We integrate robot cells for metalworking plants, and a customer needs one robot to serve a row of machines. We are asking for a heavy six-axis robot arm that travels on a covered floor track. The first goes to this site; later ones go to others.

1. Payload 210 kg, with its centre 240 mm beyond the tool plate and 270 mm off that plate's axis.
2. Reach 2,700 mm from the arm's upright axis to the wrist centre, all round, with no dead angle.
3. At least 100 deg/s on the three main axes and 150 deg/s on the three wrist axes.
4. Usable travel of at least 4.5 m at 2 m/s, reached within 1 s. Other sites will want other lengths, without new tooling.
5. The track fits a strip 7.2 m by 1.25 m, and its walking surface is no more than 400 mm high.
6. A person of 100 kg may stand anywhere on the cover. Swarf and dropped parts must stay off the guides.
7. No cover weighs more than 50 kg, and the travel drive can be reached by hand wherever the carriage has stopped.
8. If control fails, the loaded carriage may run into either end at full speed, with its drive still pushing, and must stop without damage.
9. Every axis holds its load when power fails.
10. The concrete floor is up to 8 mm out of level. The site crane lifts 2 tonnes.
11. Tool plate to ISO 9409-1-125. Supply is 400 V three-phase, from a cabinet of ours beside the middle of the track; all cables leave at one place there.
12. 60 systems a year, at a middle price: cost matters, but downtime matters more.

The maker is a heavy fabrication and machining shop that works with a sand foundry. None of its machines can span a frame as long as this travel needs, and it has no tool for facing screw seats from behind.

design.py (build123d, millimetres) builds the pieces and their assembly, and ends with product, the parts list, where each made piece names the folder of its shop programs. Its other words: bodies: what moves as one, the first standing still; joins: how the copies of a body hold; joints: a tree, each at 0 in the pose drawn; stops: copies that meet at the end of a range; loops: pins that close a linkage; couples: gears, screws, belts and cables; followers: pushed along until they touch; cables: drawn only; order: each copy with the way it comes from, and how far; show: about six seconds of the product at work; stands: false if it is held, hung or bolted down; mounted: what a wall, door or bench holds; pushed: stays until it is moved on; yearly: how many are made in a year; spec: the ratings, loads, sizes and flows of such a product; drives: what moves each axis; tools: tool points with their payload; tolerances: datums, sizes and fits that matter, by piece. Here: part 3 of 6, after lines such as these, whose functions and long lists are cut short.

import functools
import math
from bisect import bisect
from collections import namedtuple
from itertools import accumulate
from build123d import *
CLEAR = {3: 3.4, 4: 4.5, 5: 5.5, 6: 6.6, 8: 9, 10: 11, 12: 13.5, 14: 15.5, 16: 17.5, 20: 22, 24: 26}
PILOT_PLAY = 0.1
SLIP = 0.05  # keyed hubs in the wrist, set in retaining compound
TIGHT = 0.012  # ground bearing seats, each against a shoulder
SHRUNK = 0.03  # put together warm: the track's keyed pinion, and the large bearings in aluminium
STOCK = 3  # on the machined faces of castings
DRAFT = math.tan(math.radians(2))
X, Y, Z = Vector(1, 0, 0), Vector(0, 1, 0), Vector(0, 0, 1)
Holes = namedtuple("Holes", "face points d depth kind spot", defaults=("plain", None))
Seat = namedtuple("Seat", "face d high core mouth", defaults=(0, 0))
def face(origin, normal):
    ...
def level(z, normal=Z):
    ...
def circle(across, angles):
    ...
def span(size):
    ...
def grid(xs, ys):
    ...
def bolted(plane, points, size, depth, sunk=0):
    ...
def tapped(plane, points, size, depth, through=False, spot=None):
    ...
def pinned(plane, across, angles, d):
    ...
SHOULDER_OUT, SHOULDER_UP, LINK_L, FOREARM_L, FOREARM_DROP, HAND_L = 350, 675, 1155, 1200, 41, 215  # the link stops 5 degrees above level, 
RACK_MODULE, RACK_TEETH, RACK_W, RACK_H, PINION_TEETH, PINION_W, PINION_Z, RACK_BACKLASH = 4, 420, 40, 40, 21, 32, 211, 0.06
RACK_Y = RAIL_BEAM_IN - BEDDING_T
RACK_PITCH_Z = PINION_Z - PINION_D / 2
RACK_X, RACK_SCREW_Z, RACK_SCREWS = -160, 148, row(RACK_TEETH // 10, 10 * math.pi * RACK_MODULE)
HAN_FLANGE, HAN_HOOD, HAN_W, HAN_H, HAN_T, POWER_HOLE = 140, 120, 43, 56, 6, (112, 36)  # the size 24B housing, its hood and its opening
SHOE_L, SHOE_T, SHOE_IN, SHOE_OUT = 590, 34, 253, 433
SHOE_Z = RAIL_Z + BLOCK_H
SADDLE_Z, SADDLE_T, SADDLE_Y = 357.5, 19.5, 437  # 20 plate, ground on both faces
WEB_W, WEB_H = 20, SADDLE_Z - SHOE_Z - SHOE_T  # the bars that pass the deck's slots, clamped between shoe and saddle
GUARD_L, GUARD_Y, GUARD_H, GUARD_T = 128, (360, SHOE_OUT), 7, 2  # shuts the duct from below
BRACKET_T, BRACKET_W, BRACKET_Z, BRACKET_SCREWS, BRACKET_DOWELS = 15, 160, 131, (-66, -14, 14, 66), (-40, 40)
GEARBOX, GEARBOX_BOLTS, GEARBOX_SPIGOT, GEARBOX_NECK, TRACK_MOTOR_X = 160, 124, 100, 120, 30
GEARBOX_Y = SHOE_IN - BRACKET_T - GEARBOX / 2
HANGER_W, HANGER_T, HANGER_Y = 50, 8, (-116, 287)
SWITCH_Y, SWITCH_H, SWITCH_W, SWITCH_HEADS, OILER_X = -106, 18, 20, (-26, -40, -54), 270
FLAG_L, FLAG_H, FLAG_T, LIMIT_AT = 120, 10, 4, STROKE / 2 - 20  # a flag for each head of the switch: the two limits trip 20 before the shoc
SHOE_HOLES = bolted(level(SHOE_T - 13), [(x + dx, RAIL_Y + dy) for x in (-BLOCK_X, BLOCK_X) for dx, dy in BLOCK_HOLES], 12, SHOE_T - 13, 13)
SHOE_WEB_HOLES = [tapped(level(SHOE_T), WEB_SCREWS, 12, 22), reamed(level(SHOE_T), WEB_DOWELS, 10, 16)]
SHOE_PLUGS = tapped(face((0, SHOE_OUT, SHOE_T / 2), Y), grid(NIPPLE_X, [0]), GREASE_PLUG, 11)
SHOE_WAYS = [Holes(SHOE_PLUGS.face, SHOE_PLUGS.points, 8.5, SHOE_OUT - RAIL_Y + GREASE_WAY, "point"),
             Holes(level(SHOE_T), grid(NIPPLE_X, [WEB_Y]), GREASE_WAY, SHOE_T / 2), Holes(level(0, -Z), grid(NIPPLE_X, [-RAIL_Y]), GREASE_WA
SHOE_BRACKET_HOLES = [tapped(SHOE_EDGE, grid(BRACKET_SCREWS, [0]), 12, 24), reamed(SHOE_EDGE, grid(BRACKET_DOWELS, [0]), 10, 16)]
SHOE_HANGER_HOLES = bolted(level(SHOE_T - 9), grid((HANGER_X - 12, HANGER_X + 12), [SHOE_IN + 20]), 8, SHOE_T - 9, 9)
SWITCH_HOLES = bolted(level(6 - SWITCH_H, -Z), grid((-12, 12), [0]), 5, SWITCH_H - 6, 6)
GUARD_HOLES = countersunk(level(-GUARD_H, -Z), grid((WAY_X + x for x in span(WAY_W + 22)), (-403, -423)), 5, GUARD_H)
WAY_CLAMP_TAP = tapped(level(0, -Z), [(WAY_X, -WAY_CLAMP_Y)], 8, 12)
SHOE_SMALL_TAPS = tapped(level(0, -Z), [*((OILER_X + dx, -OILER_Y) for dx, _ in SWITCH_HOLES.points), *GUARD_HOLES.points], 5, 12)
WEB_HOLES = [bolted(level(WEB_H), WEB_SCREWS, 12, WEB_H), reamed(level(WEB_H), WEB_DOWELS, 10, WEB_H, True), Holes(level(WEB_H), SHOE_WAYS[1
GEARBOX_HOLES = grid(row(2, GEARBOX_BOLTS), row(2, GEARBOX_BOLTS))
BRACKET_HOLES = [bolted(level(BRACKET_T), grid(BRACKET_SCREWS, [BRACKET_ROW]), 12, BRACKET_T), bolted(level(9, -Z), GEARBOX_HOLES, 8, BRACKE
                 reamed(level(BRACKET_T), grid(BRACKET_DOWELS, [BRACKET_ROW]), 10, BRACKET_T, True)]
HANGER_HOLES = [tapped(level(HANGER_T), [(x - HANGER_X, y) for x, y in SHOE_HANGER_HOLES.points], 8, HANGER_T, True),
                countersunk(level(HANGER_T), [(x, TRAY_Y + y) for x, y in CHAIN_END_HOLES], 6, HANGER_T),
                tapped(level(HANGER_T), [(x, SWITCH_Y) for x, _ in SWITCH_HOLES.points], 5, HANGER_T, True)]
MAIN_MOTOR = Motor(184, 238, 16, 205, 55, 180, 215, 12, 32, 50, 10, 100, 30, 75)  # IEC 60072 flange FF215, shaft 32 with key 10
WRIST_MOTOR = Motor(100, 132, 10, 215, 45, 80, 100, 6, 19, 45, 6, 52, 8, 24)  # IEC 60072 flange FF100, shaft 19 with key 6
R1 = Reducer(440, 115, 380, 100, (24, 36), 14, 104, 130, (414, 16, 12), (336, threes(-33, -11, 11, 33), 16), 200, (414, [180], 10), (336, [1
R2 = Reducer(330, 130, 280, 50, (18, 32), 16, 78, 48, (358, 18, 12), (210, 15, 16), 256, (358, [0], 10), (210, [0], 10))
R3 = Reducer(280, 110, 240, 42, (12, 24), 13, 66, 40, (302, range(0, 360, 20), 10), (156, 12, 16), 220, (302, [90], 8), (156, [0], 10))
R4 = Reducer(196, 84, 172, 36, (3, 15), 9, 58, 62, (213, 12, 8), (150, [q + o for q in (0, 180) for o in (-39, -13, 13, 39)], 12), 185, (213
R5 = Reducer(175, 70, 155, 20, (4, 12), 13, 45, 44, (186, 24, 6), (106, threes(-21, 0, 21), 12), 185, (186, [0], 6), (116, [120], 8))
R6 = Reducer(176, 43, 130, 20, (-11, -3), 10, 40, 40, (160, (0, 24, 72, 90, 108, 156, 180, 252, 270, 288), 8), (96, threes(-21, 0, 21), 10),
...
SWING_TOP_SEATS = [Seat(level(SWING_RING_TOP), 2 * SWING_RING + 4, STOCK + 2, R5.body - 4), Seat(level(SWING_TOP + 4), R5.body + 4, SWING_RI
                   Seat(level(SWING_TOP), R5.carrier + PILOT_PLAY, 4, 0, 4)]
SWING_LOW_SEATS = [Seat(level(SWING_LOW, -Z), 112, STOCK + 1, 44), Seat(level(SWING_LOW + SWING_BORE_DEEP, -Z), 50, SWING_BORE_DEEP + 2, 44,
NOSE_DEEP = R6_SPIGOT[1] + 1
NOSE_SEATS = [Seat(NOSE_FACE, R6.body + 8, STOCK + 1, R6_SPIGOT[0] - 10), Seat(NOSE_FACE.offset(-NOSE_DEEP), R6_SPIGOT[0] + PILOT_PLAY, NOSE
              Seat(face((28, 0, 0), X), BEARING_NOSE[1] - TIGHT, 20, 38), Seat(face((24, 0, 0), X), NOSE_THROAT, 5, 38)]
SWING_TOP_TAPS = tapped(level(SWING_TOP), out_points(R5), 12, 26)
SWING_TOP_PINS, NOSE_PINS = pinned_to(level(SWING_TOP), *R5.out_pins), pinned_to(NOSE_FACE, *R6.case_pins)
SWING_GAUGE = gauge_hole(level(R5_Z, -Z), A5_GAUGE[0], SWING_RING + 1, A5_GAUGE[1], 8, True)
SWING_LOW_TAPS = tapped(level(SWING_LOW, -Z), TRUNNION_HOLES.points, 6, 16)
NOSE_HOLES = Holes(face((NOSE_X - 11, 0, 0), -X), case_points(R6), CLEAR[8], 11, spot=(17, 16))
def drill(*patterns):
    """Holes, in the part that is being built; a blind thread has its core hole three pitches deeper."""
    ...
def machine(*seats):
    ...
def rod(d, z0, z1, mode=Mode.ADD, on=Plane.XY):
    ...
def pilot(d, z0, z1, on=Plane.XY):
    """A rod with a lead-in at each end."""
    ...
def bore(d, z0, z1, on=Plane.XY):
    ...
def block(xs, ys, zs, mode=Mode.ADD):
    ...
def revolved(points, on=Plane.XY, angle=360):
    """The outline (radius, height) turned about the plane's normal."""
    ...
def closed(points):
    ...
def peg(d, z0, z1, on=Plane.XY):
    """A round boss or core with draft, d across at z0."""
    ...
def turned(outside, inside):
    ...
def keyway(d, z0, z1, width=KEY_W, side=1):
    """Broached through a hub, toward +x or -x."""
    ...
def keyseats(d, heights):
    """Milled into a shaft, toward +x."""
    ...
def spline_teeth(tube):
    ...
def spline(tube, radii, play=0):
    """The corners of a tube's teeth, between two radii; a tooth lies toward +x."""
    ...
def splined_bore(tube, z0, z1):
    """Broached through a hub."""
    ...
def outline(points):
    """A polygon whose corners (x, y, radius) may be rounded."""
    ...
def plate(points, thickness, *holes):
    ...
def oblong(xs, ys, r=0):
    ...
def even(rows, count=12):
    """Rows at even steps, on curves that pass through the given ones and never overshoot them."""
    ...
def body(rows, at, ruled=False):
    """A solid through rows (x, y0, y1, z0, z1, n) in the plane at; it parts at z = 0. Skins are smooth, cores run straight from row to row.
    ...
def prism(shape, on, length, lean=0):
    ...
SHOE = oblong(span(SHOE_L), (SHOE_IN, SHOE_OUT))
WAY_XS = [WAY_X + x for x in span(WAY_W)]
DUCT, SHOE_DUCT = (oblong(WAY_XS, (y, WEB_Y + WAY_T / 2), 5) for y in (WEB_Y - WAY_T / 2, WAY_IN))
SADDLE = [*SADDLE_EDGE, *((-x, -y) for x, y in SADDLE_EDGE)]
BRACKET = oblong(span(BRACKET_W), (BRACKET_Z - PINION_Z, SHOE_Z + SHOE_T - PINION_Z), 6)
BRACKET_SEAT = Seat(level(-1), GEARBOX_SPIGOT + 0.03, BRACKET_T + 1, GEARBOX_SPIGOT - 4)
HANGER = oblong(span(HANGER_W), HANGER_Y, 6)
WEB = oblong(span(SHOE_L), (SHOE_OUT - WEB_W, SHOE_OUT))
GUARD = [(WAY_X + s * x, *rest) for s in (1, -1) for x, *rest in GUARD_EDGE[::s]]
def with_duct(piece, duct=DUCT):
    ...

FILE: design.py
def make_near_shoe():
    return plate(SHOE, SHOE_T, SHOE_HOLES, *SHOE_WEB_HOLES, SHOE_PLUGS, *SHOE_WAYS)


def make_far_shoe():
    return with_duct(plate(SHOE, SHOE_T, SHOE_HOLES, *SHOE_WEB_HOLES, SHOE_PLUGS, *SHOE_WAYS, *SHOE_BRACKET_HOLES, SHOE_HANGER_HOLES, SHOE_SMALL_TAPS, WAY_CLAMP_TAP), SHOE_DUCT)


def make_web():
    return plate(WEB, WEB_H, *WEB_HOLES)


def make_duct_web():
    return with_duct(make_web())


def make_saddle():
    return with_duct(plate(SADDLE, SADDLE_T, *SADDLE_HOLES))


def make_cable_guard():
    with BuildPart() as guard:
        extrude(outline(GUARD), GUARD_H, dir=-Z)
        block(WAY_XS, GUARD_Y, (GUARD_T - GUARD_H, 0), Mode.SUBTRACT)
        drill(GUARD_HOLES)
    return guard.part


def make_drive_bracket():
    with BuildPart() as bracket:
        add(plate(BRACKET, BRACKET_T, *BRACKET_HOLES))
        machine(BRACKET_SEAT)
    return bracket.part


def make_chain_hanger():
    return plate(HANGER, HANGER_T, *HANGER_HOLES)


GEARBOX_INPUT = face((0, 0, 0), X)
GEARBOX_REACH, GEARBOX_FLANGE = TRACK_MOTOR_X - RACK_X, 20
GEARBOX_TAPS = [tapped(face((0, GEARBOX / 2, 0), Y), GEARBOX_HOLES, 8, 18), tapped(GEARBOX_INPUT.offset(GEARBOX_REACH), motor_points(MAIN_MOTOR), 12, GEARBOX_FLANGE, True)]


def make_gearbox_housing():
    with BuildPart() as housing:
        Box(GEARBOX, GEARBOX, GEARBOX)
        chamfer(housing.edges().filter_by(Axis.Y), 8)
        pilot(GEARBOX_SPIGOT, GEARBOX / 2 - 2, GEARBOX / 2 + 10, face((0, 0, 0), Y))
        rod(GEARBOX_NECK, GEARBOX / 2, GEARBOX_REACH - GEARBOX_FLANGE, on=GEARBOX_INPUT)
        add(prism(motor_flange(MAIN_MOTOR), GEARBOX_INPUT.offset(GEARBOX_REACH - GEARBOX_FLANGE), GEARBOX_FLANGE))
        bore(GEARBOX - 24, -56, 56, face((0, 0, 0), Y))
        bore(45.1, -70, GEARBOX, face((0, 0, 0), Y))
        bore(48.1, 0, GEARBOX_REACH, GEARBOX_INPUT)
        input_bearing(48, GEARBOX / 2, True, GEARBOX_INPUT)
        bore(MAIN_MOTOR.spigot + PILOT_PLAY, GEARBOX_REACH - 4, GEARBOX_REACH, GEARBOX_INPUT)
        drill(*GEARBOX_TAPS)
    return housing.part


def make_gearbox_output():
    start = RACK_Y - RACK_W - GEARBOX_Y
    with BuildPart() as shaft:
        rod(45, -69.9, start)
        rod(GEARBOX - 30, 25, 55.9)  # crown wheel
        keyed_end(MAIN_MOTOR.shaft, start, start + PINION_W, MAIN_MOTOR.key)
    return shaft.part


def make_gearbox_input():
    with BuildPart() as sleeve:
        rod(48, 26, GEARBOX_REACH - 5)
        input_bearing(48, GEARBOX / 2)
        socket_for(MAIN_MOTOR, GEARBOX_REACH, -1)
    return sleeve.part


def make_reference_switch():
    with BuildPart() as switch:
        block(span(40), span(SWITCH_W - 2), (-SWITCH_H, 0))
        block(span(13), span(SWITCH_W - 2), (SWITCH_HEADS[-1] - 8, -SWITCH_H))
        for z in SWITCH_HEADS:
            rod(FLAG_H, 0, SWITCH_W / 2, on=face((0, 0, z), -Y))
        drill(SWITCH_HOLES)
    return switch.part


def make_lubricator():
    with BuildPart() as oiler:
        block(span(40), span(24), (-SWITCH_H, 0))
        block(span(14), span(24), (-105, -SWITCH_H))
        rod(12, RACK_PITCH_Z + RACK_MODULE + 0.2 - SHOE_Z, -105)  # its felt wipes the rack
        drill(SWITCH_HOLES)
    return oiler.part

# ================================================================== the arm's castings: each is its skin less its room, then machined
def tower(wall):
    corners = [(TOWER[0][0] - wall, TOWER[0][1] - wall, 24 - wall), (TOWER[1][0] - wall, TOWER[1][1] + 0.4 * wall, 24 - wall), (TOWER[2][0] - 0.4 * wall, TOWER[2][1] + wall)]
    with BuildPart() as solid:
        for z in (-STOCK, TOWER_TOP - 1.5 * wall):
            lean = (z + STOCK) * math.tan(math.radians(TOWER_LEAN))
            points = [(x - lean * u, y - lean * v, *rest) for (x, y, *rest), (u, v) in zip(corners, ((1, 1), (1, -0.4), (0.95, -0.45)))]
            with BuildSketch(level(z)):
                add(outline([*points[::-1], *((-p[0], *p[1:]) for p in points)]))
        loft(ruled=True)
    return solid.part


def cone(rows):
    with BuildPart() as solid:
        for z, wide, deep in rows:
            with BuildSketch(Plane.XY.offset(z)):
                Ellipse(wide, deep)
        loft(ruled=True)
    return solid.part


def flanks(wall):
    x, lean = BASE_FLAT[0] - wall, BASE_FLAT[1]
    return prism(outline([(-x, -STOCK), (3 - x, -80), (x - 3, -80), (x, -STOCK), (x - 400 * lean, 400), (400 * lean - x, 400)]), face((0, BASE_W, 0), -Y), 2 * BASE_W)


def notch(wall):
    """The recess in the front, with room for its wall."""
    half, r = NOTCH_W / 2 + wall, SKIRT_R + 6 - wall
    with BuildPart() as recess:
        add(prism(outline(oblong((-half, half), (-BASE_W / 2, -150), 12)), level(NOTCH_Z - wall), 200, -3))
        add(revolved(closed([(r + 8, NOTCH_Z - 30), (r, BASE_TOP + 80)])), mode=Mode.SUBTRACT)
    return recess.part


def knob(plan, zs, r):
    """An upright lug with draft and a rounded head."""
    with BuildPart() as lug:
        add(prism(outline(plan), level(zs[0]), zs[1] - zs[0], 1.2))
        fillet(lug.faces().sort_by(Axis.Z)[-1].edges(), r)
    return lug.part


@functools.cache
def base_skin():
    half, cut = BASE_W / 2, BASE_W / 2 - BASE_CORNER
    right = [(BASE_RIM[1][0], -BASE_RIM[1][1], 30), (BASE_RIM[0][0], -half, 12), (cut, -half, 12), (half, -cut, 12), (half, cut, 12), (cut, half, 12), (TOWER[0][0] + 15, half, 8), (TOWER[0][0] - 25, half - 40), (TOWER[0][0] - 25, cut)]
    with BuildPart() as skin:
        add(cone(BASE_CONE))
        add(flanks(0), mode=Mode.INTERSECT)
        add(notch(0), mode=Mode.SUBTRACT)
        for x, s in grid((POCKET_X[1] - 22, -POCKET_X[1] - 8), (1, -1)):
            lip = [*((s * y, z) for y, z in zip(POCKET_LIP, POCKET_Z)), *((s * (POCKET_LIP[0] + 30), z) for z in POCKET_Z[::-1])]
            add(prism(outline(lip[::-s]), face((x, 0, 0), X), 30), mode=Mode.SUBTRACT)
        add(prism(outline([*right, *((-p[0], *p[1:]) for p in right[::-1])]), level(-STOCK), BASE_FOOT_T + STOCK, 2))
        add(tower(0))
        add(prism(outline(oblong(LUG_X, (LUG_Y[1] - 6, -200), 10)), level(NOTCH_Z - 6), BASE_TOP - NOTCH_Z, 2))
        add(knob(oblong((LUG_X[0] + 6, LUG_X[1] - 6), (LUG_Y[1] + 1, LUG_Y[0]), 14), (BASE_TOP - 10, LUG_TOP), 12))
        (x0, x1), (y0, y1) = DRAG_LUG_X, DRAG_LUG_Y
        for s in (-1, 1):  # the drag stop's lugs follow the tower's flanks
            add(knob([(s * x, y, 5) for x, y in ((x0 - 1, y0), (x1 + 1, y0 + x1 - x0), (x1 + 1, y1), (x0 - 1, y1))][::s], (TOWER_TOP - 30, DRAG_LUG_TOP), 2.5))
        add(revolved(closed([(BASE_WELL / 2 - 12, BASE_SEAT_Z + STOCK), (BASE_WELL / 2 - 11, BASE_SEAT_Z + 7), (BASE_WELL / 2 - 2, BASE_SEAT_Z + 7), (BASE_WELL / 2, BASE_TOP + 5)])), mode=Mode.SUBTRACT)
    return skin.part


@functools.cache
def base_room():
    ceiling = BASE_SEAT_Z - 32
    rows = [(z, wide - 1.25 * BASE_WALL, deep - 1.25 * BASE_WALL) for z, wide, deep in BASE_CONE[:2]]
    rows = [(-50, rows[0][1] - 2, rows[0][2] - 2), *rows, (BASE_CONE[2][0] - 8, BASE_CONE[2][1] - 14, BASE_CONE[2][2] - 14), (BASE_CONE[3][0] - 12, BASE_CONE[3][1] - 14, BASE_CONE[3][2] - 12)]
    with BuildPart() as room:
        add(cone(rows))
        add(flanks(BASE_WALL + 4), mode=Mode.INTERSECT)
        add(notch(BASE_WALL), mode=Mode.SUBTRACT)
        add(tower(BASE_WALL))
        for s in (-1, 1):
            pocket = outline(oblong(sorted(s * x for x in POCKET_X), POCKET_Z, POCKET_R))
            add(prism(pocket, face((0, 330, 0), -Y), 680))
        add(revolved(closed([(SKIRT_R - 6, ceiling), (SKIRT_R + 2, ceiling + 8), (SKIRT_R + 4, TOWER_TOP)])), mode=Mode.SUBTRACT)  # the reducer's seat is a whole ring
        add(peg(BASE_HOLE, ceiling - 10, BASE_TOP + 20))
        add(prism(outline(oblong(span(PANEL_W - 2 * PANEL_RIM), span(PANEL_H - 2 * PANEL_RIM), 12)), PANEL_FACE.offset(-40), 80))
    return room.part


def make_base():
    with BuildPart() as base:
        add(base_skin())
        add(base_room(), mode=Mode.SUBTRACT)
        block(span(2 * BASE_W), span(2 * BASE_W), (-2 * STOCK, 0), Mode.SUBTRACT)
        for xs, ys in RELIEFS:
            extrude(outline(oblong(xs, ys, 12)), RELIEF_H, dir=Z, mode=Mode.SUBTRACT)
        machine(*BASE_SEATS)
        drill(*BASE_HOLES)
    return base.part


UPRIGHT = Plane((0, 0, 0), x_dir=Z, z_dir=Y)  # rows run up z; the column parts at y = 0
SHOULDER = face((SHOULDER_OUT, 0, SHOULDER_UP), Y)


def bowl_plane(y, slant):
    toward = X.rotate(Axis.Y, -BOWL_SLANT_TO)
    normal = Y * math.cos(math.radians(slant)) - toward * math.sin(math.radians(slant))
    return Plane((SHOULDER_OUT, y, SHOULDER_UP), x_dir=Y.cross(toward), z_dir=normal)


def bowl(rows, ruled=False):
    with BuildPart() as solid:
        for y, r, slant in rows if ruled else even(rows, 7):
            with BuildSketch(bowl_plane(y, slant)):
                Circle(r)
        loft(ruled=ruled)
    return solid.part


def dog():
    """It tapers toward its tip, and has draft from the parting."""
    root, (z0, z1) = SKIRT_R - 40, DOG_Z
    half = DOG_W / 2 + (DOG_R - root) * math.tan(math.radians(DOG_TAPER))
    with BuildPart() as lug:
        for s in (-1, 1):
            add(prism(outline(oblong((root, DOG_R), sorted((s * z0, s * z1)), 4)), face((0, 0, 0), -s * Y), half, 2))
        add(prism(outline([(root, -half), (DOG_R, -DOG_W / 2), (DOG_R, DOG_W / 2), (root, half)]), level(z0), z1 - z0), mode=Mode.INTERSECT)
    return lug.part


def wedge(radii, arc):
    """The plan of a stop lug that lies along +x, its flanks toward the axis."""
    (r0, r1), slope = radii, math.tan(math.radians(arc / 2))
    return outline([(r0, -r0 * slope, 4), (r1, -r1 * slope, 4), (r1, r1 * slope, 4), (r0, r0 * slope, 4)])


@functools.cache
def column_skin():
    inner = SKIRT_R - SKIRT_WALL
    with BuildPart() as skin:
        add(body(TRUNK, UPRIGHT))
        add(revolved(SWEEP, SHOULDER), mode=Mode.SUBTRACT)
        roof = TRUNK[-1][0] - 1
        add(prism(outline([(-250, roof - 250 * DRAFT), (0, roof), (250, roof - 250 * DRAFT), (0, roof + 100)]), face((-400, 0, 0), X), 800), mode=Mode.SUBTRACT)
        add(revolved([(0, 352), (205, 338), (SKIRT_R - 3, 318), (SKIRT_R, 268), (SKIRT_R + 2, 262), (SKIRT_R + 2, SKIRT_Z - STOCK), (inner + 1, SKIRT_Z - STOCK),
                      (inner, COLUMN_SEAT_Z - 6), (R1.carrier / 2 - 3, COLUMN_SEAT_Z - 6), (R1.carrier / 2 - 4, COLUMN_SEAT_Z - STOCK), (0, COLUMN_SEAT_Z - STOCK)]))
        for angle in (16, -40):  # mastering pads on the skirt
            add(revolved([(inner + 6, SKIRT_Z + 2), (SKIRT_R + 7, SKIRT_Z + 2), (SKIRT_R + 6, 270), (inner + 6, 272)], Plane.XY.rotated((0, 0, angle)), 26))
        add(dog())
        add(bowl(BOWL))
        add(prism(wedge(SHOULDER_LUG_R, SHOULDER_LUG_ARC), SHOULDER_LUG, SHOULDER_LUG_H, 1.1))
        ear = outline([(PIVOT_X - EAR_R, -PIVOT_Z - EAR_R, EAR_R - 1), (-320, -PIVOT_Z - 80), (-320, -PIVOT_Z + 80), (PIVOT_X - EAR_R, -PIVOT_Z + EAR_R, EAR_R - 1)])
        add(prism(mirror(ear, Plane.XZ), face((0, 0, 0), -Y), 128, 2))
        add(peg(2 * EAR_R - 14, 120, -EAR_Y, face((PIVOT_X, 0, PIVOT_Z), -Y)))
        add(prism(outline(oblong((HORN[0] - 34, HORN[0] + 34), (700, HORN[2]), 12)), face((0, 0, 0), -Y), 32 - HORN[1], 3))
    return skin.part

@functools.cache
def column_room():
    w = COLUMN_WALL
    rows = [(COLUMN_FLOOR + 5, *TRUNK[1][1:]), *TRUNK[2:-1], (TRUNK[-1][0] - w - 4, *TRUNK[-1][1:])]
    rows = [(z, x0 + 1.2 * w, x1 - w, y0 + 1.2 * w, y1 - w, n) for z, x0, x1, y0, y1, n in rows]
    x, z, wide, high = SIDE_WINDOW
    with BuildPart() as room:
        add(body(rows, UPRIGHT, ruled=True))
        add(revolved([(0, CHEEK_Y + 30), (SWEEP[1][0] + 9, CHEEK_Y + 30), (SWEEP[2][0] + w, -78), (310, -88), (318, -260), (0, -260)], SHOULDER), mode=Mode.SUBTRACT)
        add(bowl([(BOWL_ROOM[0][0] + 0.5, *BOWL_ROOM[0][1:]), *BOWL_ROOM[1:]], ruled=True))
        add(revolved(closed([(BOWL_WINDOW, -24), (BOWL_WINDOW, 2), (BOWL_WINDOW - 22, 46)]), bowl_plane(BOWL[-1][0], BOWL[-1][2])))
        add(peg(R2_SPIGOT[0] - 4, -40, 40, CHEEK_FACE))
        add(prism(outline(oblong((PIVOT_X - EAR_R + w + 2, -320), (PIVOT_Z - EAR_R + w + 2, PIVOT_Z + EAR_R - w - 2), 30)), face((0, -w, 0), -Y), 94))  # the balancer's ear is hollow
        rod(TOP_WINDOW, COLUMN_SEAT_Z + STOOL_H - 6, HORN[2] + 20, on=face((MOTOR1_X, 0, 0), Z))
        rod(R1.bore, COLUMN_SEAT_Z - 4, COLUMN_FLOOR + 10)
        rod(STOOL_D - 6, COLUMN_SEAT_Z - 8, COLUMN_FLOOR + 10, on=face((MOTOR1_X, 0, 0), Z))
        add(revolved(closed([(SKIRT_R - SKIRT_WALL + 2, SKIRT_Z - 40), (SKIRT_R - SKIRT_WALL + 1, SKIRT_Z - STOCK), (SKIRT_R - SKIRT_WALL, COLUMN_SEAT_Z - 6), (R1.carrier / 2 - 3, COLUMN_SEAT_Z - 6), (R1.carrier / 2 - 4, COLUMN_SEAT_Z - STOCK)])))
        for y, less in ((100, -2), (230, 2)):
            with BuildSketch(face((x, y, z), Y)):
                Ellipse(wide - less, high - less)
        loft(ruled=True)
        add(peg(HARNESS_HOLE, 100, 185, face((HARNESS_AT[0], 0, HARNESS_AT[1]), -Y)))
    return room.part


def make_column():
    with BuildPart() as column:
        add(column_skin())
        add(column_room(), mode=Mode.SUBTRACT)
        machine(*COLUMN_LOW_SEATS, *STOOL_SEATS, *COLUMN_SIDE_SEATS)
        drill(*COLUMN_HOLES, COLUMN_CARRIER_PINS)
    return column.part


def link_body(wall):
    """Eight facets lofted from A2 to A3, and turned round each axis."""
    def half(z, y0, a0, y1, a1, y2, a2):
        return [(0, y0 - wall + LINK_CROWN), (a0 - 0.7 * wall, y0 - wall), (a1 - wall, y1), (a2 - 0.7 * wall, y2 + wall), (0, y2 + wall - LINK_CROWN)]

    with BuildPart() as solid:
        for r in LINK if wall else even(LINK):
            with BuildSketch(Plane.XY.offset(r[0])):
                Polygon(*half(*r), *((-x, y) for x, y in half(*r)[-2:0:-1]), align=None)
        loft(ruled=wall > 0)
        add(revolved(half(*LINK[0]), Plane((0, 0, 0), x_dir=X, z_dir=Y), 180))
        add(revolved(half(*LINK[-1]), Plane((0, 0, LINK_L), x_dir=-X, z_dir=Y), 180))
    return solid.part


HUB, LINK_HEAD = face((0, 0, 0), Y), face((0, 0, LINK_L), Y)


@functools.cache
def link_skin():
    with BuildPart() as skin:
        add(link_body(0))
        add(revolved(closed([(170, -135), (HUB_R - 6, -104), (HUB_R, -94), (HUB_R, HUB_Y + STOCK)]), HUB))
        add(revolved(closed([(134, -276), (152, -260), (HEAD_R - 2, -238), (HEAD_R, -230), (HEAD_R, HEAD_Y + STOCK)]), LINK_HEAD))
        for r, (start, end), (y0, y1) in HUB_CAMS:
            add(revolved([(184, y0), (r - 4, y0), (r, y0 + 4), (r, y1 - 4), (r - 4, y1), (184, y1)], Plane((0, 0, 0), x_dir=X.rotate(Axis.Y, -end), z_dir=Y), end - start))
        (r0, r1), (start, end), (y0, y1) = HEAD_DOG
        add(revolved([(r0, y0), (r1, y0), (r1, y1 - 4), (r1 - 4, y1), (r0 + 4, y1), (r0, y1 - 4)], Plane((0, 0, LINK_L), x_dir=X.rotate(Axis.Y, -end), z_dir=Y), end - start))
        ear = outline([(LUG_AT[0] - 42, LUG_AT[1] - 42, 41), (-170, LUG_AT[1] - 66), (-170, LUG_AT[1] + 66), (LUG_AT[0] - 42, LUG_AT[1] + 42, 41)])
        add(prism(ear, face((0, -108, 0), -Y), -EAR_Y - 108))
    return skin.part


@functools.cache
def link_room():
    with BuildPart() as room:
        add(link_body(LINK_WALL))
        add(revolved(closed([(166, HUB_SEAT_Y - 28), (186, HUB_SEAT_Y - 10), (186, 0)]), HUB), mode=Mode.SUBTRACT)
        add(revolved(closed([(140, HEAD_SEAT_Y - 28), (170, HEAD_SEAT_Y - 16), (178, -170)]), LINK_HEAD), mode=Mode.SUBTRACT)
        for back, cover in ((HUB_BACK, HUB_COVER), (HEAD_BACK, HEAD_COVER)):  # a rim for each cover's screws
            add(revolved(closed([(cover / 2, -20), (cover / 2 + 12, 4)]), back), mode=Mode.SUBTRACT)
            rod(cover - 2 * COVER_LAP, -24 if back is HUB_BACK else -16, 70, on=back)
        add(revolved(closed([(55, HUB_SEAT_Y - 34), (55, HUB_SEAT_Y + STOCK), (R2.carrier / 2 - 4, HUB_SEAT_Y + STOCK), (R2.carrier / 2 - 3, HUB_SEAT_Y + 6), (172, HUB_SEAT_Y + 6), (174, -48), (189, -38), (189, HUB_Y + 45)]), HUB))
        add(revolved(closed([(45, HEAD_SEAT_Y - 34), (45, HEAD_SEAT_Y + STOCK), (R3.carrier / 2 - 4, HEAD_SEAT_Y + STOCK), (R3.carrier / 2 - 3, HEAD_SEAT_Y + 6), (141, HEAD_SEAT_Y + 6), (141, -238), (147, -234), (148, -183), (160, -183), (160, HEAD_Y + 45)]), LINK_HEAD))
        for x, z in zip(PORT_WALLS, LINK_PORTS):
            port = face((x, PORT_Y, z), -X)
            bore(HARNESS_HOLE + 20, 5, BUSH_L + 10, port)  # a collar for the bush
            add(peg(HARNESS_HOLE, -15, 75, port))
    return room.part


def make_link_arm():
    with BuildPart() as link:
        add(link_skin())
        add(link_room(), mode=Mode.SUBTRACT)
        machine(*HUB_SEATS, *HEAD_SEATS, *LINK_OUTER_SEATS, LINK_HOLE_SEAT)
        drill(*LINK_HOLES)
    return link.part


ALONG_ARM = Plane((0, 0, 0), x_dir=X, z_dir=-Y)  # rows run along x; the housing parts at y = 0


def elbow_lug(r):
    """From this radius outward; its flanks have draft."""
    y0, y1 = ELBOW_LUG_Y, BUFFER_Y[1]
    tip = ELBOW_LUG_W / 2 - (y1 - y0) * DRAFT
    return prism(outline([(y0, -tip, 4), (y1, -ELBOW_LUG_W / 2), (y1, ELBOW_LUG_W / 2), (y0, tip, 4)]), BUFFER_FACE.offset(r - BUFFER_R[1]), ELBOW_LUG_R - r)


@functools.cache
def arm_skin():
    x0, x1, top, half = CREST
    with BuildPart() as skin:
        add(body([(x, z0, z1, -w, w, n) for x, z0, z1, w, n in ARM], ALONG_ARM))
        add(revolved(BARREL, HUB))
        add(revolved(closed([(126, ARM_FRONT - 70), (ARM_R + 0.5, ARM_FRONT - 36), (ARM_R + 0.5, ARM_FRONT + STOCK)]), face((0, 0, -FOREARM_DROP), X)))  # a collar round the forearm's screws
        add(elbow_lug(BUFFER_R[0]))
        add(elbow_lug(BARREL[1][0] - 5) & prism(outline(oblong(span(600), span(600))), BARREL_FACE.offset(STOCK).rotated((180, 0, 0)), 100))
        boss = outline([(150, BUFFER_Y[1]), (ELBOW_LUG_R, BUFFER_Y[1]), (ELBOW_LUG_R, ELBOW_BOSS_Y[0], 12), (150, ELBOW_BOSS_Y[1])])
        add(prism(boss, Plane(BUFFER_FRAME.y_dir * -ELBOW_BOSS_W / 2, x_dir=BUFFER_FRAME.x_dir, z_dir=BUFFER_FRAME.y_dir), ELBOW_BOSS_W))
        crest = outline([(x0, 100), (x1, 100), (x1, top), (x0, top, 8)])
        add(prism(crest, face((0, 0, 0), -Y), half, 2))
        add(prism(mirror(crest, Plane.XZ), face((0, 0, 0), Y), half, 2))
    return skin.part


@functools.cache
def arm_room():
    w = ARM_WALL
    rows = [(BULKHEAD[1], -206, 137, 82, 6.4), *ARM[1:-1], (ARM_FRONT - 32, -188, 109, 140, 2.1)]
    axis = face((0, 0, -FOREARM_DROP), X)
    with BuildPart() as room:
        add(body([(x, z0 + w, z1 - w, w - half, half - w, n) for x, z0, z1, half, n in rows], ALONG_ARM, ruled=True))
        add(revolved(closed([(60, 64), (140, 64), (140, 130)]), HUB), mode=Mode.SUBTRACT)
        add(revolved(closed([(R3_SPIGOT[0] / 2 - 3.5, BARREL_Y - 40), (R3_SPIGOT[0] / 2 - 2.5, BARREL_Y + 20), (112, -60), (108, -30)]), HUB))
        add(revolved(closed([(110, -112), (149, -96), (153, 0), (147, 32), (126, 64)]), HUB) & prism(outline(oblong(span(400), span(400))), axis.offset(BULKHEAD[1]), 400))
        add(peg(124, 50, MOTOR3_Y + 40, HUB))
        add(peg(FOREARM_SPIGOT - 6, ARM_FRONT - 40, ARM_FRONT + 45, axis))
        rod(BULKHEAD_HOLE - 4, BULKHEAD[0] - 5, BULKHEAD[1] + 5, on=axis)
        add(prism(outline(oblong(span(BELT_ROOM[1]), span(BELT_ROOM[0]), 54)), axis.offset(ARM_BACK - 40), BULKHEAD[0] - ARM_BACK + 40))
        add(prism(outline(oblong(span(2 * CREST[3] - 24), (110, CREST[2] - 23 + FOREARM_DROP), 12)), axis.offset(CREST[0] + 12), BULKHEAD[0] - CREST[0] - 12))  # the view from the plug onto the belts
    return room.part


def make_arm_housing():
    with BuildPart() as arm:
        add(arm_skin())
        add(arm_room(), mode=Mode.SUBTRACT)
        machine(Seat(ARM_BACK_FACE, 500, STOCK + 1), *ARM_BACK_SEATS, *ARM_FRONT_SEATS, *BARREL_SEATS, *MOTOR3_SEATS)
        drill(ARM_BACK_TAPS, ARM_FRONT_TAPS, ARM_FRONT_PIN, BARREL_TAPS, BARREL_PIN, MOTOR3_TAPS, BUFFER_TAPS, ARM_PLUG_TAP, KEEPER_TAPS)
    return arm.part


@functools.cache
def forearm_skin():
    r = FOREARM_SPIGOT / 2 + STOCK
    with BuildPart() as skin:
        add(revolved(closed([(r, ARM_FRONT - 5 - STOCK), (r, ARM_FRONT - STOCK), (ARM_R, ARM_FRONT - STOCK), *FOREARM[1:]])))
        y, (z0, z1), wide, crest = FOREARM_RIB
        for s in (1, -1):
            with BuildSketch(Plane((s * crest, y, (z0 + z1) / 2), x_dir=Z, z_dir=-s * X)):
                SlotOverall(z1 - z0, wide)
            extrude(amount=16, taper=-10)
        y, z, long, wide, crest = FOREARM_LUG
        with BuildSketch(Plane((crest, y, z), x_dir=Y, z_dir=-X)):
            SlotOverall(long, wide)
        extrude(amount=10, taper=-10)
        with BuildSketch(FOREARM_HOLES.face.offset(STOCK)):
            with PolarLocations(FOREARM_PCD / 2 + SCALLOP_W / 2, len(FOREARM_HOLES.points), 180 / len(FOREARM_HOLES.points)):
                SlotCenterToCenter(SCALLOP_W, SCALLOP_W)
        extrude(amount=SCALLOP_L, taper=1.6, mode=Mode.SUBTRACT)
    return skin.part


@functools.cache
def forearm_room():
    r, neck, mouth = FOREARM_R - FOREARM_WALL, R4.body / 2 - STOCK, R4_FLANGE[0] / 2 + 1 - STOCK
    return revolved(closed([(102, ARM_FRONT - 70), (102, ARM_FRONT + 30), (110, ARM_FRONT + 150), (r, ARM_FRONT + 190), (r - 2, R4_SEAT - 62), (neck + 6, R4_SEAT - 32), (neck + 6, R4_SEAT - 16),
                            (neck, R4_SEAT - 10), (neck, R4_SEAT + STOCK), (mouth, R4_SEAT + STOCK), (mouth, FOREARM_FRONT + 70)]))


def make_forearm():
    with BuildPart() as forearm:
        add(forearm_skin())
        add(forearm_room(), mode=Mode.SUBTRACT)
        spigot = FOREARM_SPIGOT / 2
        add(revolved([(0, ARM_FRONT - 5), (spigot - 1, ARM_FRONT - 5), (spigot, ARM_FRONT - 4), (spigot, ARM_FRONT), (ARM_R + 5, ARM_FRONT), (ARM_R + 5, ARM_FRONT - 20), (0, ARM_FRONT - 20)]), mode=Mode.SUBTRACT)
        machine(Seat(level(FOREARM_FRONT), 2 * ARM_R, 2 * STOCK), Seat(level(R4_SEAT), R4_FLANGE[0] + 2, 40), Seat(level(R4_SEAT - 17), R4.body + PILOT_PLAY, 20))
        add(revolved(oblong((SEAT_GROOVE[0] / 2, ARM_R + 5), (0, SEAT_GROOVE[1])), FOREARM_HOLES.face), mode=Mode.SUBTRACT)
        drill(FOREARM_HOLES, FOREARM_TAPS, *FOREARM_PINS, *FOREARM_ACCESS)
    return forearm.part


def cheek(r, inset=0):
    """A cheek of the fork seen along A5: round at the axis, a waist, round at the root."""
    with BuildSketch() as shape:
        Circle(r)
        with Locations((BEVEL_X / 2, 0)):
            Rectangle(-BEVEL_X, 2 * WAIST)
        with Locations((BEVEL_X, 0)):
            Circle(WAIST)
        fillet([v for v in shape.vertices() if -r < v.X < 0 and abs(abs(v.Y) - WAIST) < 0.01], 80)
        if inset:
            offset(amount=-inset)
    return shape.sketch


def cover_screws(r):
    mid = CHEEK_RIM / 2
    return [*circle(2 * (r - mid), (-90, -30, 30, 90)), *grid((WAIST_X - 10, BEVEL_X + 10), (mid - WAIST, WAIST - mid))]


def cheek_level(side, z, x=0, y=0):
    return face((x, y, side * (z + RISE[side])), side * Z)


def idler_face(side):
    return cheek_level(side, CHEEK_FLOOR, *IDLER_AT)


def cheek_holes(side):
    """Seats and threads in the upper (1) or lower (-1) cheek."""
    floor, root = cheek_level(side, CHEEK_FLOOR), cheek_level(side, CHEEK_FLOOR, BEVEL_X)
    taps = [tapped(root, CARTRIDGE_HOLES.points, 6, 14), tapped(cheek_level(side, CHEEK_OUT), cover_screws(UPPER_R if side > 0 else LOWER_R), 4, 12),
            tapped(idler_face(side), IDLER_HOLE.points, 6, 14)]
    deep = 60 + RISE[side]
    seats = [Seat(root.offset(-deep), CARTRIDGE_D, deep + 1, CARTRIDGE_D - 8, deep)]
    if side > 0:
        seat, thick = level(R5_SEAT), R5_SEAT - CHEEK_IN
        seats += [Seat(seat, R5_FLANGE[0] + 1, floor.origin.Z - R5_SEAT + 1, R5.body - 8), Seat(seat.offset(-thick - 2), R5.body + PILOT_PLAY, thick + 3, R5.body - 8, thick + 2)]
        return seats, taps + [tapped(seat, case_points(R5), R5.case[2], thick, True), pinned(seat, *R5.case_pins)]
    return seats + [Seat(floor.offset(-BEARING_SWING[2]), BEARING_SWING[1] - SHRUNK, BEARING_SWING[2] + 1, SWING_CORE, BEARING_SWING[2])], taps


FORK_AXIS = face((0, 0, 0), X)


@functools.cache
def fork_skin():
    with BuildPart() as skin:
        for side, r in ((1, UPPER_R), (-1, LOWER_R)):
            extrude(level(side * CHEEK_IN, side * Z) * cheek(r, -1.6), CHEEK_OUT + RISE[side] + STOCK - CHEEK_IN, taper=1.8 if side < 0 else 1.3)
        add(revolved(closed([(SWING_BOSS / 2 + STOCK, -CHEEK_IN), (SWING_BOSS / 2, STOCK - CHEEK_IN)])))
        add(revolved(closed(FORK_ROOT), FORK_AXIS))
        block(span(4 * FORK_BACK), span(4 * FORK_R), (-CHEEK_OUT - STOCK, 2 * CHEEK_OUT), Mode.INTERSECT)
        add(prism(outline([(-230, -CHEEK_IN - 2), (-128, -CHEEK_IN - 2), (-176, -30), (-176, 30), (-128, CHEEK_IN + 2), (-230, CHEEK_IN + 2)]), face((0, 44, 0), -Y), 88))
    return skin.part


@functools.cache
def fork_room():
    with BuildPart() as room:
        add(revolved(closed(FORK_HOLLOW), FORK_AXIS))
        block((FORK_BACK, 0), span(2 * FORK_R), span(FORK_HOLLOW_H), Mode.INTERSECT)
        rod(BEVEL_ROOM, FORK_BACK - 45, BEVEL_X, on=FORK_AXIS)
        rod(CARTRIDGE_D - 6, -CHEEK_OUT - 35, CHEEK_OUT + 50, on=face((BEVEL_X, 0, 0), Z))
        rod(R5.body - 6, 0, CHEEK_OUT + 50)
        rod(R5_FLANGE[0] - 5, R5_SEAT + STOCK, CHEEK_OUT)
        rod(SWING_CORE, -CHEEK_OUT - 35, 0)
        for side, r in ((1, UPPER_R), (-1, LOWER_R)):
            extrude(cheek_level(side, CHEEK_OUT + STOCK) * cheek(r, CHEEK_RIM + 2), CHEEK_OUT - CHEEK_FLOOR, both=True, taper=2)
    return room.part


def make_fork():
    with BuildPart() as fork:
        add(fork_skin())
        add(fork_room(), mode=Mode.SUBTRACT)
        for side, r in ((1, UPPER_R), (-1, LOWER_R)):
            seats, taps = cheek_holes(side)
            machine(Seat(cheek_level(side, CHEEK_OUT), 4 * -FORK_BACK, 20), *seats)
            extrude(cheek_level(side, CHEEK_FLOOR) * cheek(r, CHEEK_RIM), CHEEK_OUT - CHEEK_FLOOR, mode=Mode.SUBTRACT)
            drill(*taps)
        machine(*FORK_BACK_SEATS)
        drill(FORK_HOLES, FORK_PINS, FORK_GAUGE, *FORK_PLUGS)
    return fork.part


def cheek_cover_holes(r):
    return bolted(level(CHEEK_COVER_T), cover_screws(r), 4, CHEEK_COVER_T)


def make_upper_cover():
    with BuildPart() as cover:
        extrude(cheek(UPPER_R), CHEEK_COVER_T)
        rod(2 * DOME_R, CHEEK_COVER_T, DOME_H)
        fillet(cover.edges().sort_by(Axis.Z)[-1], DOME_EDGE)
        extrude(cheek(UPPER_R, CHEEK_RIM), COVER_ROOM, mode=Mode.SUBTRACT)
        bore(DOME_ROOM[0], 0, DOME_ROOM[1])
        drill(cheek_cover_holes(UPPER_R))
    return cover.part


def wedge_plan():
    with BuildSketch() as plan:
        add(cheek(LOWER_R, CHEEK_RIM + 1))
        add(outline(oblong((WEDGE_X[1], LOWER_R), span(2 * LOWER_R))), mode=Mode.INTERSECT)
    return plan.sketch


def make_lower_cover():
    with BuildPart() as cover:
        extrude(wedge_plan(), WEDGE_H)
        side = outline([(WEDGE_X[0], 0), (WEDGE_X[0], CHEEK_COVER_T), (WEDGE_X[1], WEDGE_H), (WEDGE_X[1], 0)])
        add(prism(side, face((0, LOWER_R, 0), -Y), 2 * LOWER_R), mode=Mode.INTERSECT)
        extrude(cheek(LOWER_R), CHEEK_COVER_T)
        extrude(cheek(LOWER_R, CHEEK_RIM), COVER_ROOM, mode=Mode.SUBTRACT)
        drill(cheek_cover_holes(LOWER_R))
    return cover.part


@functools.cache
def swing_skin():
    nose = R6.body / 2
    with BuildPart() as skin:
        add(revolved(closed([(45, SWING_LOW - STOCK), (49, -30), (61, 2), (SWING_RING - 4, 28), (SWING_RING, SWING_TOP), (SWING_RING, SWING_RING_TOP + STOCK)])))
        add(revolved(closed([(42, 0), (54, 95), (62, 122), (nose - 3, NOSE_X - 14), (nose, NOSE_X - 10), (nose, NOSE_X + STOCK)]), FORK_AXIS))
    return skin.part


@functools.cache
def swing_room():
    with BuildPart() as room:
        mouth, floor = R6_SPIGOT[0] / 2 - STOCK, NOSE_X - NOSE_DEEP + STOCK
        add(revolved(closed([(26, -26), (26, 22), (20, 27), (20, 42), (26, 50), (26, 92), (44, 118), (45, floor), (mouth, floor), (mouth, NOSE_X + 45)]), FORK_AXIS))
        rod(44, SWING_LOW - 35, -10)
        add(revolved(closed([(R5.carrier / 2 - 6, SWING_TOP + STOCK), (R5.carrier / 2 - 3, SWING_TOP + 4 + STOCK), (R5.body / 2 - 1, SWING_TOP + 4 + STOCK), (R5.body / 2 - 1, CHEEK_IN + 30)])))
    return room.part


def make_swing_housing():
    with BuildPart() as swing:
        add(swing_skin())
        add(swing_room(), mode=Mode.SUBTRACT)
        machine(*SWING_TOP_SEATS, *SWING_LOW_SEATS, *NOSE_SEATS)
        drill(SWING_TOP_TAPS, SWING_TOP_PINS, SWING_LOW_TAPS, NOSE_HOLES, NOSE_PINS, SWING_GAUGE, *SWING_PLUGS)
    return swing.part


# ================================================================== covers, adapters and pins
def make_hub_cover():
    with BuildPart() as cover:
        rod(HUB_COVER, 0, COVER_T)
        bore(GROMMET_HOLE, 0, COVER_T)
        drill(HUB_COVER_HOLES)
    return cover.part


def make_head_cover():
    with BuildPart() as cover:
        rod(HEAD_COVER, 0, COVER_T)
        drill(HEAD_COVER_HOLES)
    return cover.part


def make_motor_stool():
    with BuildPart() as stool:
        add(turned(*STOOL))
        drill(STOOL_HOLES, STOOL_TAPS)
    return stool.part


def make_motor_adapter():
    with BuildPart() as adapter:
        add(turned(*ADAPTER))
        drill(*ADAPTER_HOLES)
    return adapter.part


MOTOR_PLATE_EDGE = oblong(span(MOTOR_PLATE_W), span(MOTOR_PLATE_L), 2)
SLIDE_EDGE = [(x, y, 2 if y == SLIDE_Y[0] else 24) for x, y in oblong(span(MOTOR_PLATE_W), SLIDE_Y)]


def make_motor_plate():
    with BuildPart() as mount:
        add(plate(MOTOR_PLATE_EDGE, MOTOR_PLATE_T, MOTOR_PLATE_HOLES, MOTOR_PLATE_TAPS))
        machine(MOTOR_SEAT)
    return mount.part


def slide_slots():
    with BuildSketch() as slots:
        with Locations(*((x, y + sum(SLIDE_SHIFT) / 2) for x, y in SLIDE_SCREWS)):
            SlotCenterToCenter(SLIDE_SHIFT[1] - SLIDE_SHIFT[0], CLEAR[8], rotation=90)
    return slots.sketch


def make_motor_slide():
    with BuildPart() as slide:
        add(plate(SLIDE_EDGE, MOTOR_PLATE_T, SLIDE_TAPS, ELBOW_CLAMP_TAP))
        extrude(slide_slots(), MOTOR_PLATE_T, dir=Z, mode=Mode.SUBTRACT)
        machine(SLIDE_SEAT)
    return slide.part

def make_bearing_keeper():
    with BuildPart() as keeper:
        rod(KEEPER_D, 0, KEEPER_T)
        bore(KEEPER_BORE, 0, KEEPER_T)
        block(span(KEEPER_MOUTH), (-KEEPER_D, 0), (0, KEEPER_T), Mode.SUBTRACT)
        fillet([e for e in keeper.edges().filter_by(Axis.Z) if e.center().Y < -KEEPER_MOUTH / 2], 3)
        drill(KEEPER_HOLES)
    return keeper.part


def make_stop_rod():
    with BuildPart() as bar:
        rod(DRAG_ROD, *span(2 * DRAG_LUG_X[1] - 4))
    return bar.part


DRAG_SEAT = Seat(face((-DRAG_W / 2 - 0.5, 0, 0), X), DRAG_BUSH[1], DRAG_W + 0.5, 0, DRAG_W + 0.5)


def make_drag_stop():
    with BuildPart() as stop:
        block(span(DRAG_W), DRAG_HUB, span(DRAG_H))
        block(span(DRAG_NOSE_W), (DRAG_NOSE_Y, 0), span(DRAG_H))
        machine(DRAG_SEAT)
    return stop.part


def make_drag_bush():
    return turned([(DRAG_BUSH[1] + SHRUNK, *span(DRAG_W))], [(DRAG_BUSH[0], *span(DRAG_W))])


def make_balancer_pin():
    return turned(*PIN)


PANEL = oblong(span(PANEL_W), span(PANEL_H), 10)
POWER_OPENING = oblong(*((c - size / 2, c + size / 2) for c, size in zip(POWER_AT, POWER_HOLE)), 2)


def make_connector_plate():
    with BuildPart() as panel:
        add(plate(PANEL, PANEL_T, PANEL_HOLES, *PANEL_TAPS))
        extrude(outline(POWER_OPENING), PANEL_T, dir=Z, mode=Mode.SUBTRACT)
        drill(Holes(level(PANEL_T), [DATA_AT], DATA_HOLE + 0.4, PANEL_T))
    return panel.part


def round_board(gap):
    """An outline at this distance from the inside of the board's box."""
    return outline(oblong(span(BOARD_L + 4 + 2 * gap), span(BOARD_W + 4 + 2 * gap), 6.5 + gap))


BOX = oblong(span(BOX_L), span(BOX_W), BOX_R)


def make_board_box():
    with BuildPart() as box:
        add(plate(BOX, BOX_H, BOX_HOLES, LEAD_HOLES))
        extrude(round_board(0), BOX_H - BOX_FLOOR, dir=Z, mode=Mode.SUBTRACT)
        extrude(round_board(GASKET_W + 0.5), GASKET_SEAT, dir=Z, mode=Mode.SUBTRACT)
    return box.part


def make_box_gasket():
    with BuildPart() as gasket:
        extrude(round_board(GASKET_W), GASKET_T, dir=Z)
        extrude(round_board(0), GASKET_T, dir=Z, mode=Mode.SUBTRACT)
    return gasket.part


def make_resolver_board():
    return plate(oblong(span(BOARD_L), span(BOARD_W)), BOARD_T, Holes(level(BOARD_T), BOARD_HOLES, 3.2, BOARD_T))


# ================================================================== the wrist's shafts, pulleys and gears
def keyed_bore(steps):
    """The narrowest step of a hub, which the broach follows."""
    return min(d for d, _, _ in steps[1])


def grooves(teeth, z0, z1):
    """For a round-tooth belt; one lies toward +x."""
    with BuildSketch(Plane.XY.offset(z0)) as slots:
        with PolarLocations(teeth * BELT_PITCH / (2 * math.pi) - PITCH_RISE, teeth):
            SlotOverall(2 * GROOVE_DEEP, GROOVE_W)
    extrude(slots.sketch, z1 - z0, mode=Mode.SUBTRACT)


def motor_pulley(steps, teeth):
    with BuildPart() as pulley:
        add(turned(*steps))
        keyway(keyed_bore(steps), steps[0][0][1], steps[0][-1][2], WRIST_MOTOR.key)
        grooves(REAR_TEETH, *teeth)
        drill(PULLEY_TAP)
    return pulley.part


def make_a4_motor_pulley():
    return motor_pulley(A4_MOTOR_PULLEY, A4_TEETH)


def make_a5_motor_pulley():
    return motor_pulley(A5_MOTOR_PULLEY, A5_TEETH)


def make_a4_pulley():
    with BuildPart() as pulley:
        add(turned(*A4_PULLEY))
        add(revolved(oblong((CIRCLIP[0] / 2, BEARING_A4[1] / 2), (CIRCLIP_X, CIRCLIP_X + CIRCLIP[2]))), mode=Mode.SUBTRACT)
        splined_bore(A4_TUBE, *shaft_ends(A4_PULLEY))
        grooves(REAR_TEETH, *A4_TEETH)
    return pulley.part


def make_a5_pulley():
    with BuildPart() as pulley:
        add(turned(*A5_PULLEY))
        splined_bore(A5_TUBE, *shaft_ends(A5_PULLEY))
        grooves(REAR_TEETH, *A5_TEETH)
    return pulley.part


def make_coupling():
    with BuildPart() as coupling:
        add(turned(*COUPLING))
        keyway(MOTOR_BORE, *COUPLING[0][0][1:], WRIST_MOTOR.key, -1)
        keyway(keyed_bore(COUPLING), *COUPLING[0][0][1:])
    return coupling.part


def key_heights(ends):
    return ends[0] + KEY_FROM_END, ends[1] - KEY_FROM_END


def spline_spans(ends):
    return (ends[0], ends[0] + SPLINE_L), (ends[1] - SPLINE_L, ends[1])


def neck(tube):
    """Behind each spline, for the hob to run out."""
    return round(tube.module * (spline_teeth(tube) - 2.5) - 0.1, 2)


def splined_tube(tube, ends):
    r, root = tube.d / 2, neck(tube) / 2
    with BuildPart() as cut:
        add(revolved(oblong((root + 0.05, r + 1), (0, SPLINE_L))))
        add(prism(outline(spline(tube, (root, r + 0.05), SPLINE_PLAY)), Plane.XY, SPLINE_L), mode=Mode.SUBTRACT)
        revolve(Plane.XZ * outline(oblong((root, root + 3 * NECK_R), (SPLINE_L - NECK_R, SPLINE_L + RUN_OUT + NECK_R), NECK_R)), Axis.Z)
    with BuildPart() as shaft:
        add(turned([(tube.d, *ends)], []))
        bore(tube.hole, *ends)
        with Locations(level(ends[0]), level(ends[1], -Z)):
            add(cut.part, mode=Mode.SUBTRACT)
    return shaft.part


def make_a4_tube():
    return splined_tube(A4_TUBE, A4_ENDS)


def make_a5_tube():
    return splined_tube(A5_TUBE, A5_ENDS)


def make_a6_rod():
    with BuildPart() as shaft:
        rod(A6_ROD_D, *A6_ENDS)
        keyseats(A6_ROD_D, key_heights(A6_ENDS))
    return shaft.part


def make_bevel_spacer():
    return turned(*SPACER)


def make_a5_lid():
    with BuildPart() as lid:
        add(turned(*LID))
        drill(LID_HOLES, LID_PLUGS)
    return lid.part


def make_input_pulley():
    with BuildPart() as pulley:
        add(turned(*INPUT_PULLEY))
        keyway(keyed_bore(INPUT_PULLEY), INPUT_TEETH[0], INPUT_END)
        grooves(PULLEY_TEETH, *INPUT_TEETH)
    return pulley.part


def make_lip_seal(size):
    """DIN 3760 type A; its open side, toward the grease, is at z = 0."""
    r, out, w = size[0] / 2, size[1] / 2, size[2]
    ring = [(out - 0.4, w), (out, w - 0.7), (out, 0.7), (out - 0.4, 0), (out - 1.4, 0), (out - 1.4, 0.72 * w)]
    lip = [(r + 2.1, 0.72 * w), (r + 2.1, 0.5 * w), (r + 2.8, 0.4 * w), (r + 2.8, 0.15 * w), (r + 1.6, 0.05 * w), (r, 0.28 * w), (r + 1.4, 0.72 * w), (r + 1.5, w)]
    return revolved(ring + lip)


def shaft_ends(steps):
    return steps[0][0][1], steps[0][-1][2]


def cross_shaft(steps):
    with BuildPart() as shaft:
        add(turned(*steps))
        keyseats(SHAFT_D, key_heights(shaft_ends(steps)))
    return shaft.part


def make_a5_shaft():
    return cross_shaft(A5_SHAFT)


def make_a6_shaft():
    return cross_shaft(A6_SHAFT)


def make_mid_shaft():
    return cross_shaft(MID_SHAFT)


def make_cartridge():
    with BuildPart() as cartridge:
        add(turned(*CARTRIDGE))
        drill(CARTRIDGE_HOLES)
    return cartridge.part


def make_trunnion():
    with BuildPart() as trunnion:
        add(turned(*TRUNNION))
        drill(TRUNNION_HOLES)
    return trunnion.part


def make_tool_flange():
    with BuildPart() as flange:
        add(turned(*TOOL_FLANGE))
        drill(TOOL_TAPS, TOOL_PIN, *TOOL_BACK_HOLES)
    return flange.part


def mitre_gear(size, hub, bores, phase=0):
    """A straight bevel gear for shafts at right angles, its cone's apex at the origin."""
    m, teeth, width = size
    r, lean, k = m * teeth / 2, math.tan(math.radians(20)), math.sqrt(0.5)
    toe = 1 - width * k / r
    flank = [(-1.25 * m, 0.62 * m * lean), (-0.5 * m, 0.4 * m * lean), (0, 0), (0.5 * m, -0.66 * m * lean), (m, -1.5 * m * lean)]
    tooth = [(r * (r + k * a) / (r - k * a), (math.pi * m / 4 - 0.05 * m + t) / (r + k * a)) for a, t in flank]
    tooth = [(radius, -angle) for radius, angle in tooth] + tooth[::-1]
    rim = [Vector(radius * math.cos(t), radius * math.sin(t), r) for n in range(teeth) for radius, angle in tooth for t in [2 * math.pi * (n + phase) / teeth + angle]]
    tip, root = (r + k * 1.1 * m, r - k * 1.1 * m), (r - k * 1.8 * m, r + k * 1.8 * m)
    front = toe * (r + k * 1.25 * m)
    with BuildPart() as gear:
        add(revolved([(0, front), (2 * toe * r - front, front), (tip[0] * toe, tip[1] * toe), tip, root, (0, root[1])]))
        add(Solid.make_loft([Wire.make_polygon([p * f for p in rim]) for f in (0.4, 1.4)], ruled=True), mode=Mode.INTERSECT)
        for d, z0, z1 in hub:
            rod(d, z0, z1)
        for d, z0, z1 in bores:
            bore(d, z0, z1)
    return gear.part


def make_small_bevel():
    with BuildPart() as gear:
        add(mitre_gear(SMALL_BEVEL, [(28, 21, 28), (BEARING_ROD[0] + TIGHT, 28, 40)], [(SHAFT_D + SLIP, 0, 40)]))
        keyway(SHAFT_D, 0, 40)
    return gear.part


def make_driving_bevel():
    with BuildPart() as gear:
        add(mitre_gear(LARGE_BEVEL, [(50, 36, 70), (43, 70, 79), (BEARING_ROOT[0] + TIGHT, 79, 86)], [(BEARING_ROD[1] - TIGHT, 0, 35), (33, 35, 42)]))
        splined_bore(A5_TUBE, 42, 86)
    return gear.part


def make_driven_bevel():
    end = CARTRIDGE[0][0][1] + RISE[1] - SHIM_T
    with BuildPart() as gear:
        add(mitre_gear(LARGE_BEVEL, [(36, 36, 49), (26, 49, end)], [(SHAFT_D + SLIP, 0, end)], 0.5))
        keyway(SHAFT_D, 0, end)
    return gear.part


def make_pulley():
    teeth = [BELT_Z - PULLEY_Z + z for z in span(BELT_W + 2)]
    with BuildPart() as pulley:
        rod(PULLEY_D - 2 * PITCH_RISE, *teeth)
        grooves(PULLEY_TEETH, *teeth)
        rod(21, 0, teeth[0])
        rod(70, teeth[0] - 1.5, teeth[0])
        rod(70, teeth[1], teeth[1] + 1.5)
        bore(SHAFT_D + SLIP, 0, 40)
        keyway(SHAFT_D, 0, 40)
    return pulley.part


def belt_line(wheels, off=0):
    """The pitch line, or one beside it, counterclockwise round wheels (x, y, radius); one of negative radius runs on the belt's back."""
    def touch(wheel, angle):
        x, y, r = wheel
        return Vector(x + (r + off) * math.sin(angle), y - (r + off) * math.cos(angle))

    pairs = list(zip(wheels, wheels[1:] + wheels[:1]))
    ways = [math.atan2(v - y, u - x) - math.asin((s - r) / math.hypot(u - x, v - y)) for (x, y, r), (u, v, s) in pairs]
    return [edge for (a, b), way, onward in zip(pairs, ways, ways[1:] + ways[:1])
            for edge in (Edge.make_line(touch(a, way), touch(b, way)), Edge.make_tangent_arc(touch(b, way), (math.cos(way), math.sin(way)), touch(b, onward)))]


def toothed_belt(wheels, length):
    edges, count = belt_line(wheels), length // BELT_PITCH
    run = [0, *accumulate(edge.length for edge in edges)]

    def along(s, off):
        k = bisect(run, s := s % run[-1]) - 1
        t = (s - run[k]) / edges[k].length
        return edges[k] @ t + (edges[k] % t).cross(Z) * off

    tooth = [(-1.55, -0.53), (-1.1, -1.85), (-0.45, -2.45), (0.45, -2.45), (1.1, -1.85), (1.55, -0.53)]
    inside = Wire.make_polygon([along(k * run[-1] / count + u, h) for k in range(count) for u, h in tooth])
    with BuildPart() as belt:
        extrude(Pos(0, 0, -BELT_W / 2) * Face(Wire(belt_line(wheels, BELT_BACK)), [inside]), BELT_W, dir=Z, clean=False)
    return belt.part


CHEEK_WHEELS = [(BEVEL_X, 0, PULLEY_D / 2), (0, 0, PULLEY_D / 2), (*IDLER_AT, -IDLER_D / 2 - BELT_BACK)]


def make_cheek_belt():
    return toothed_belt(CHEEK_WHEELS, CHEEK_BELT)
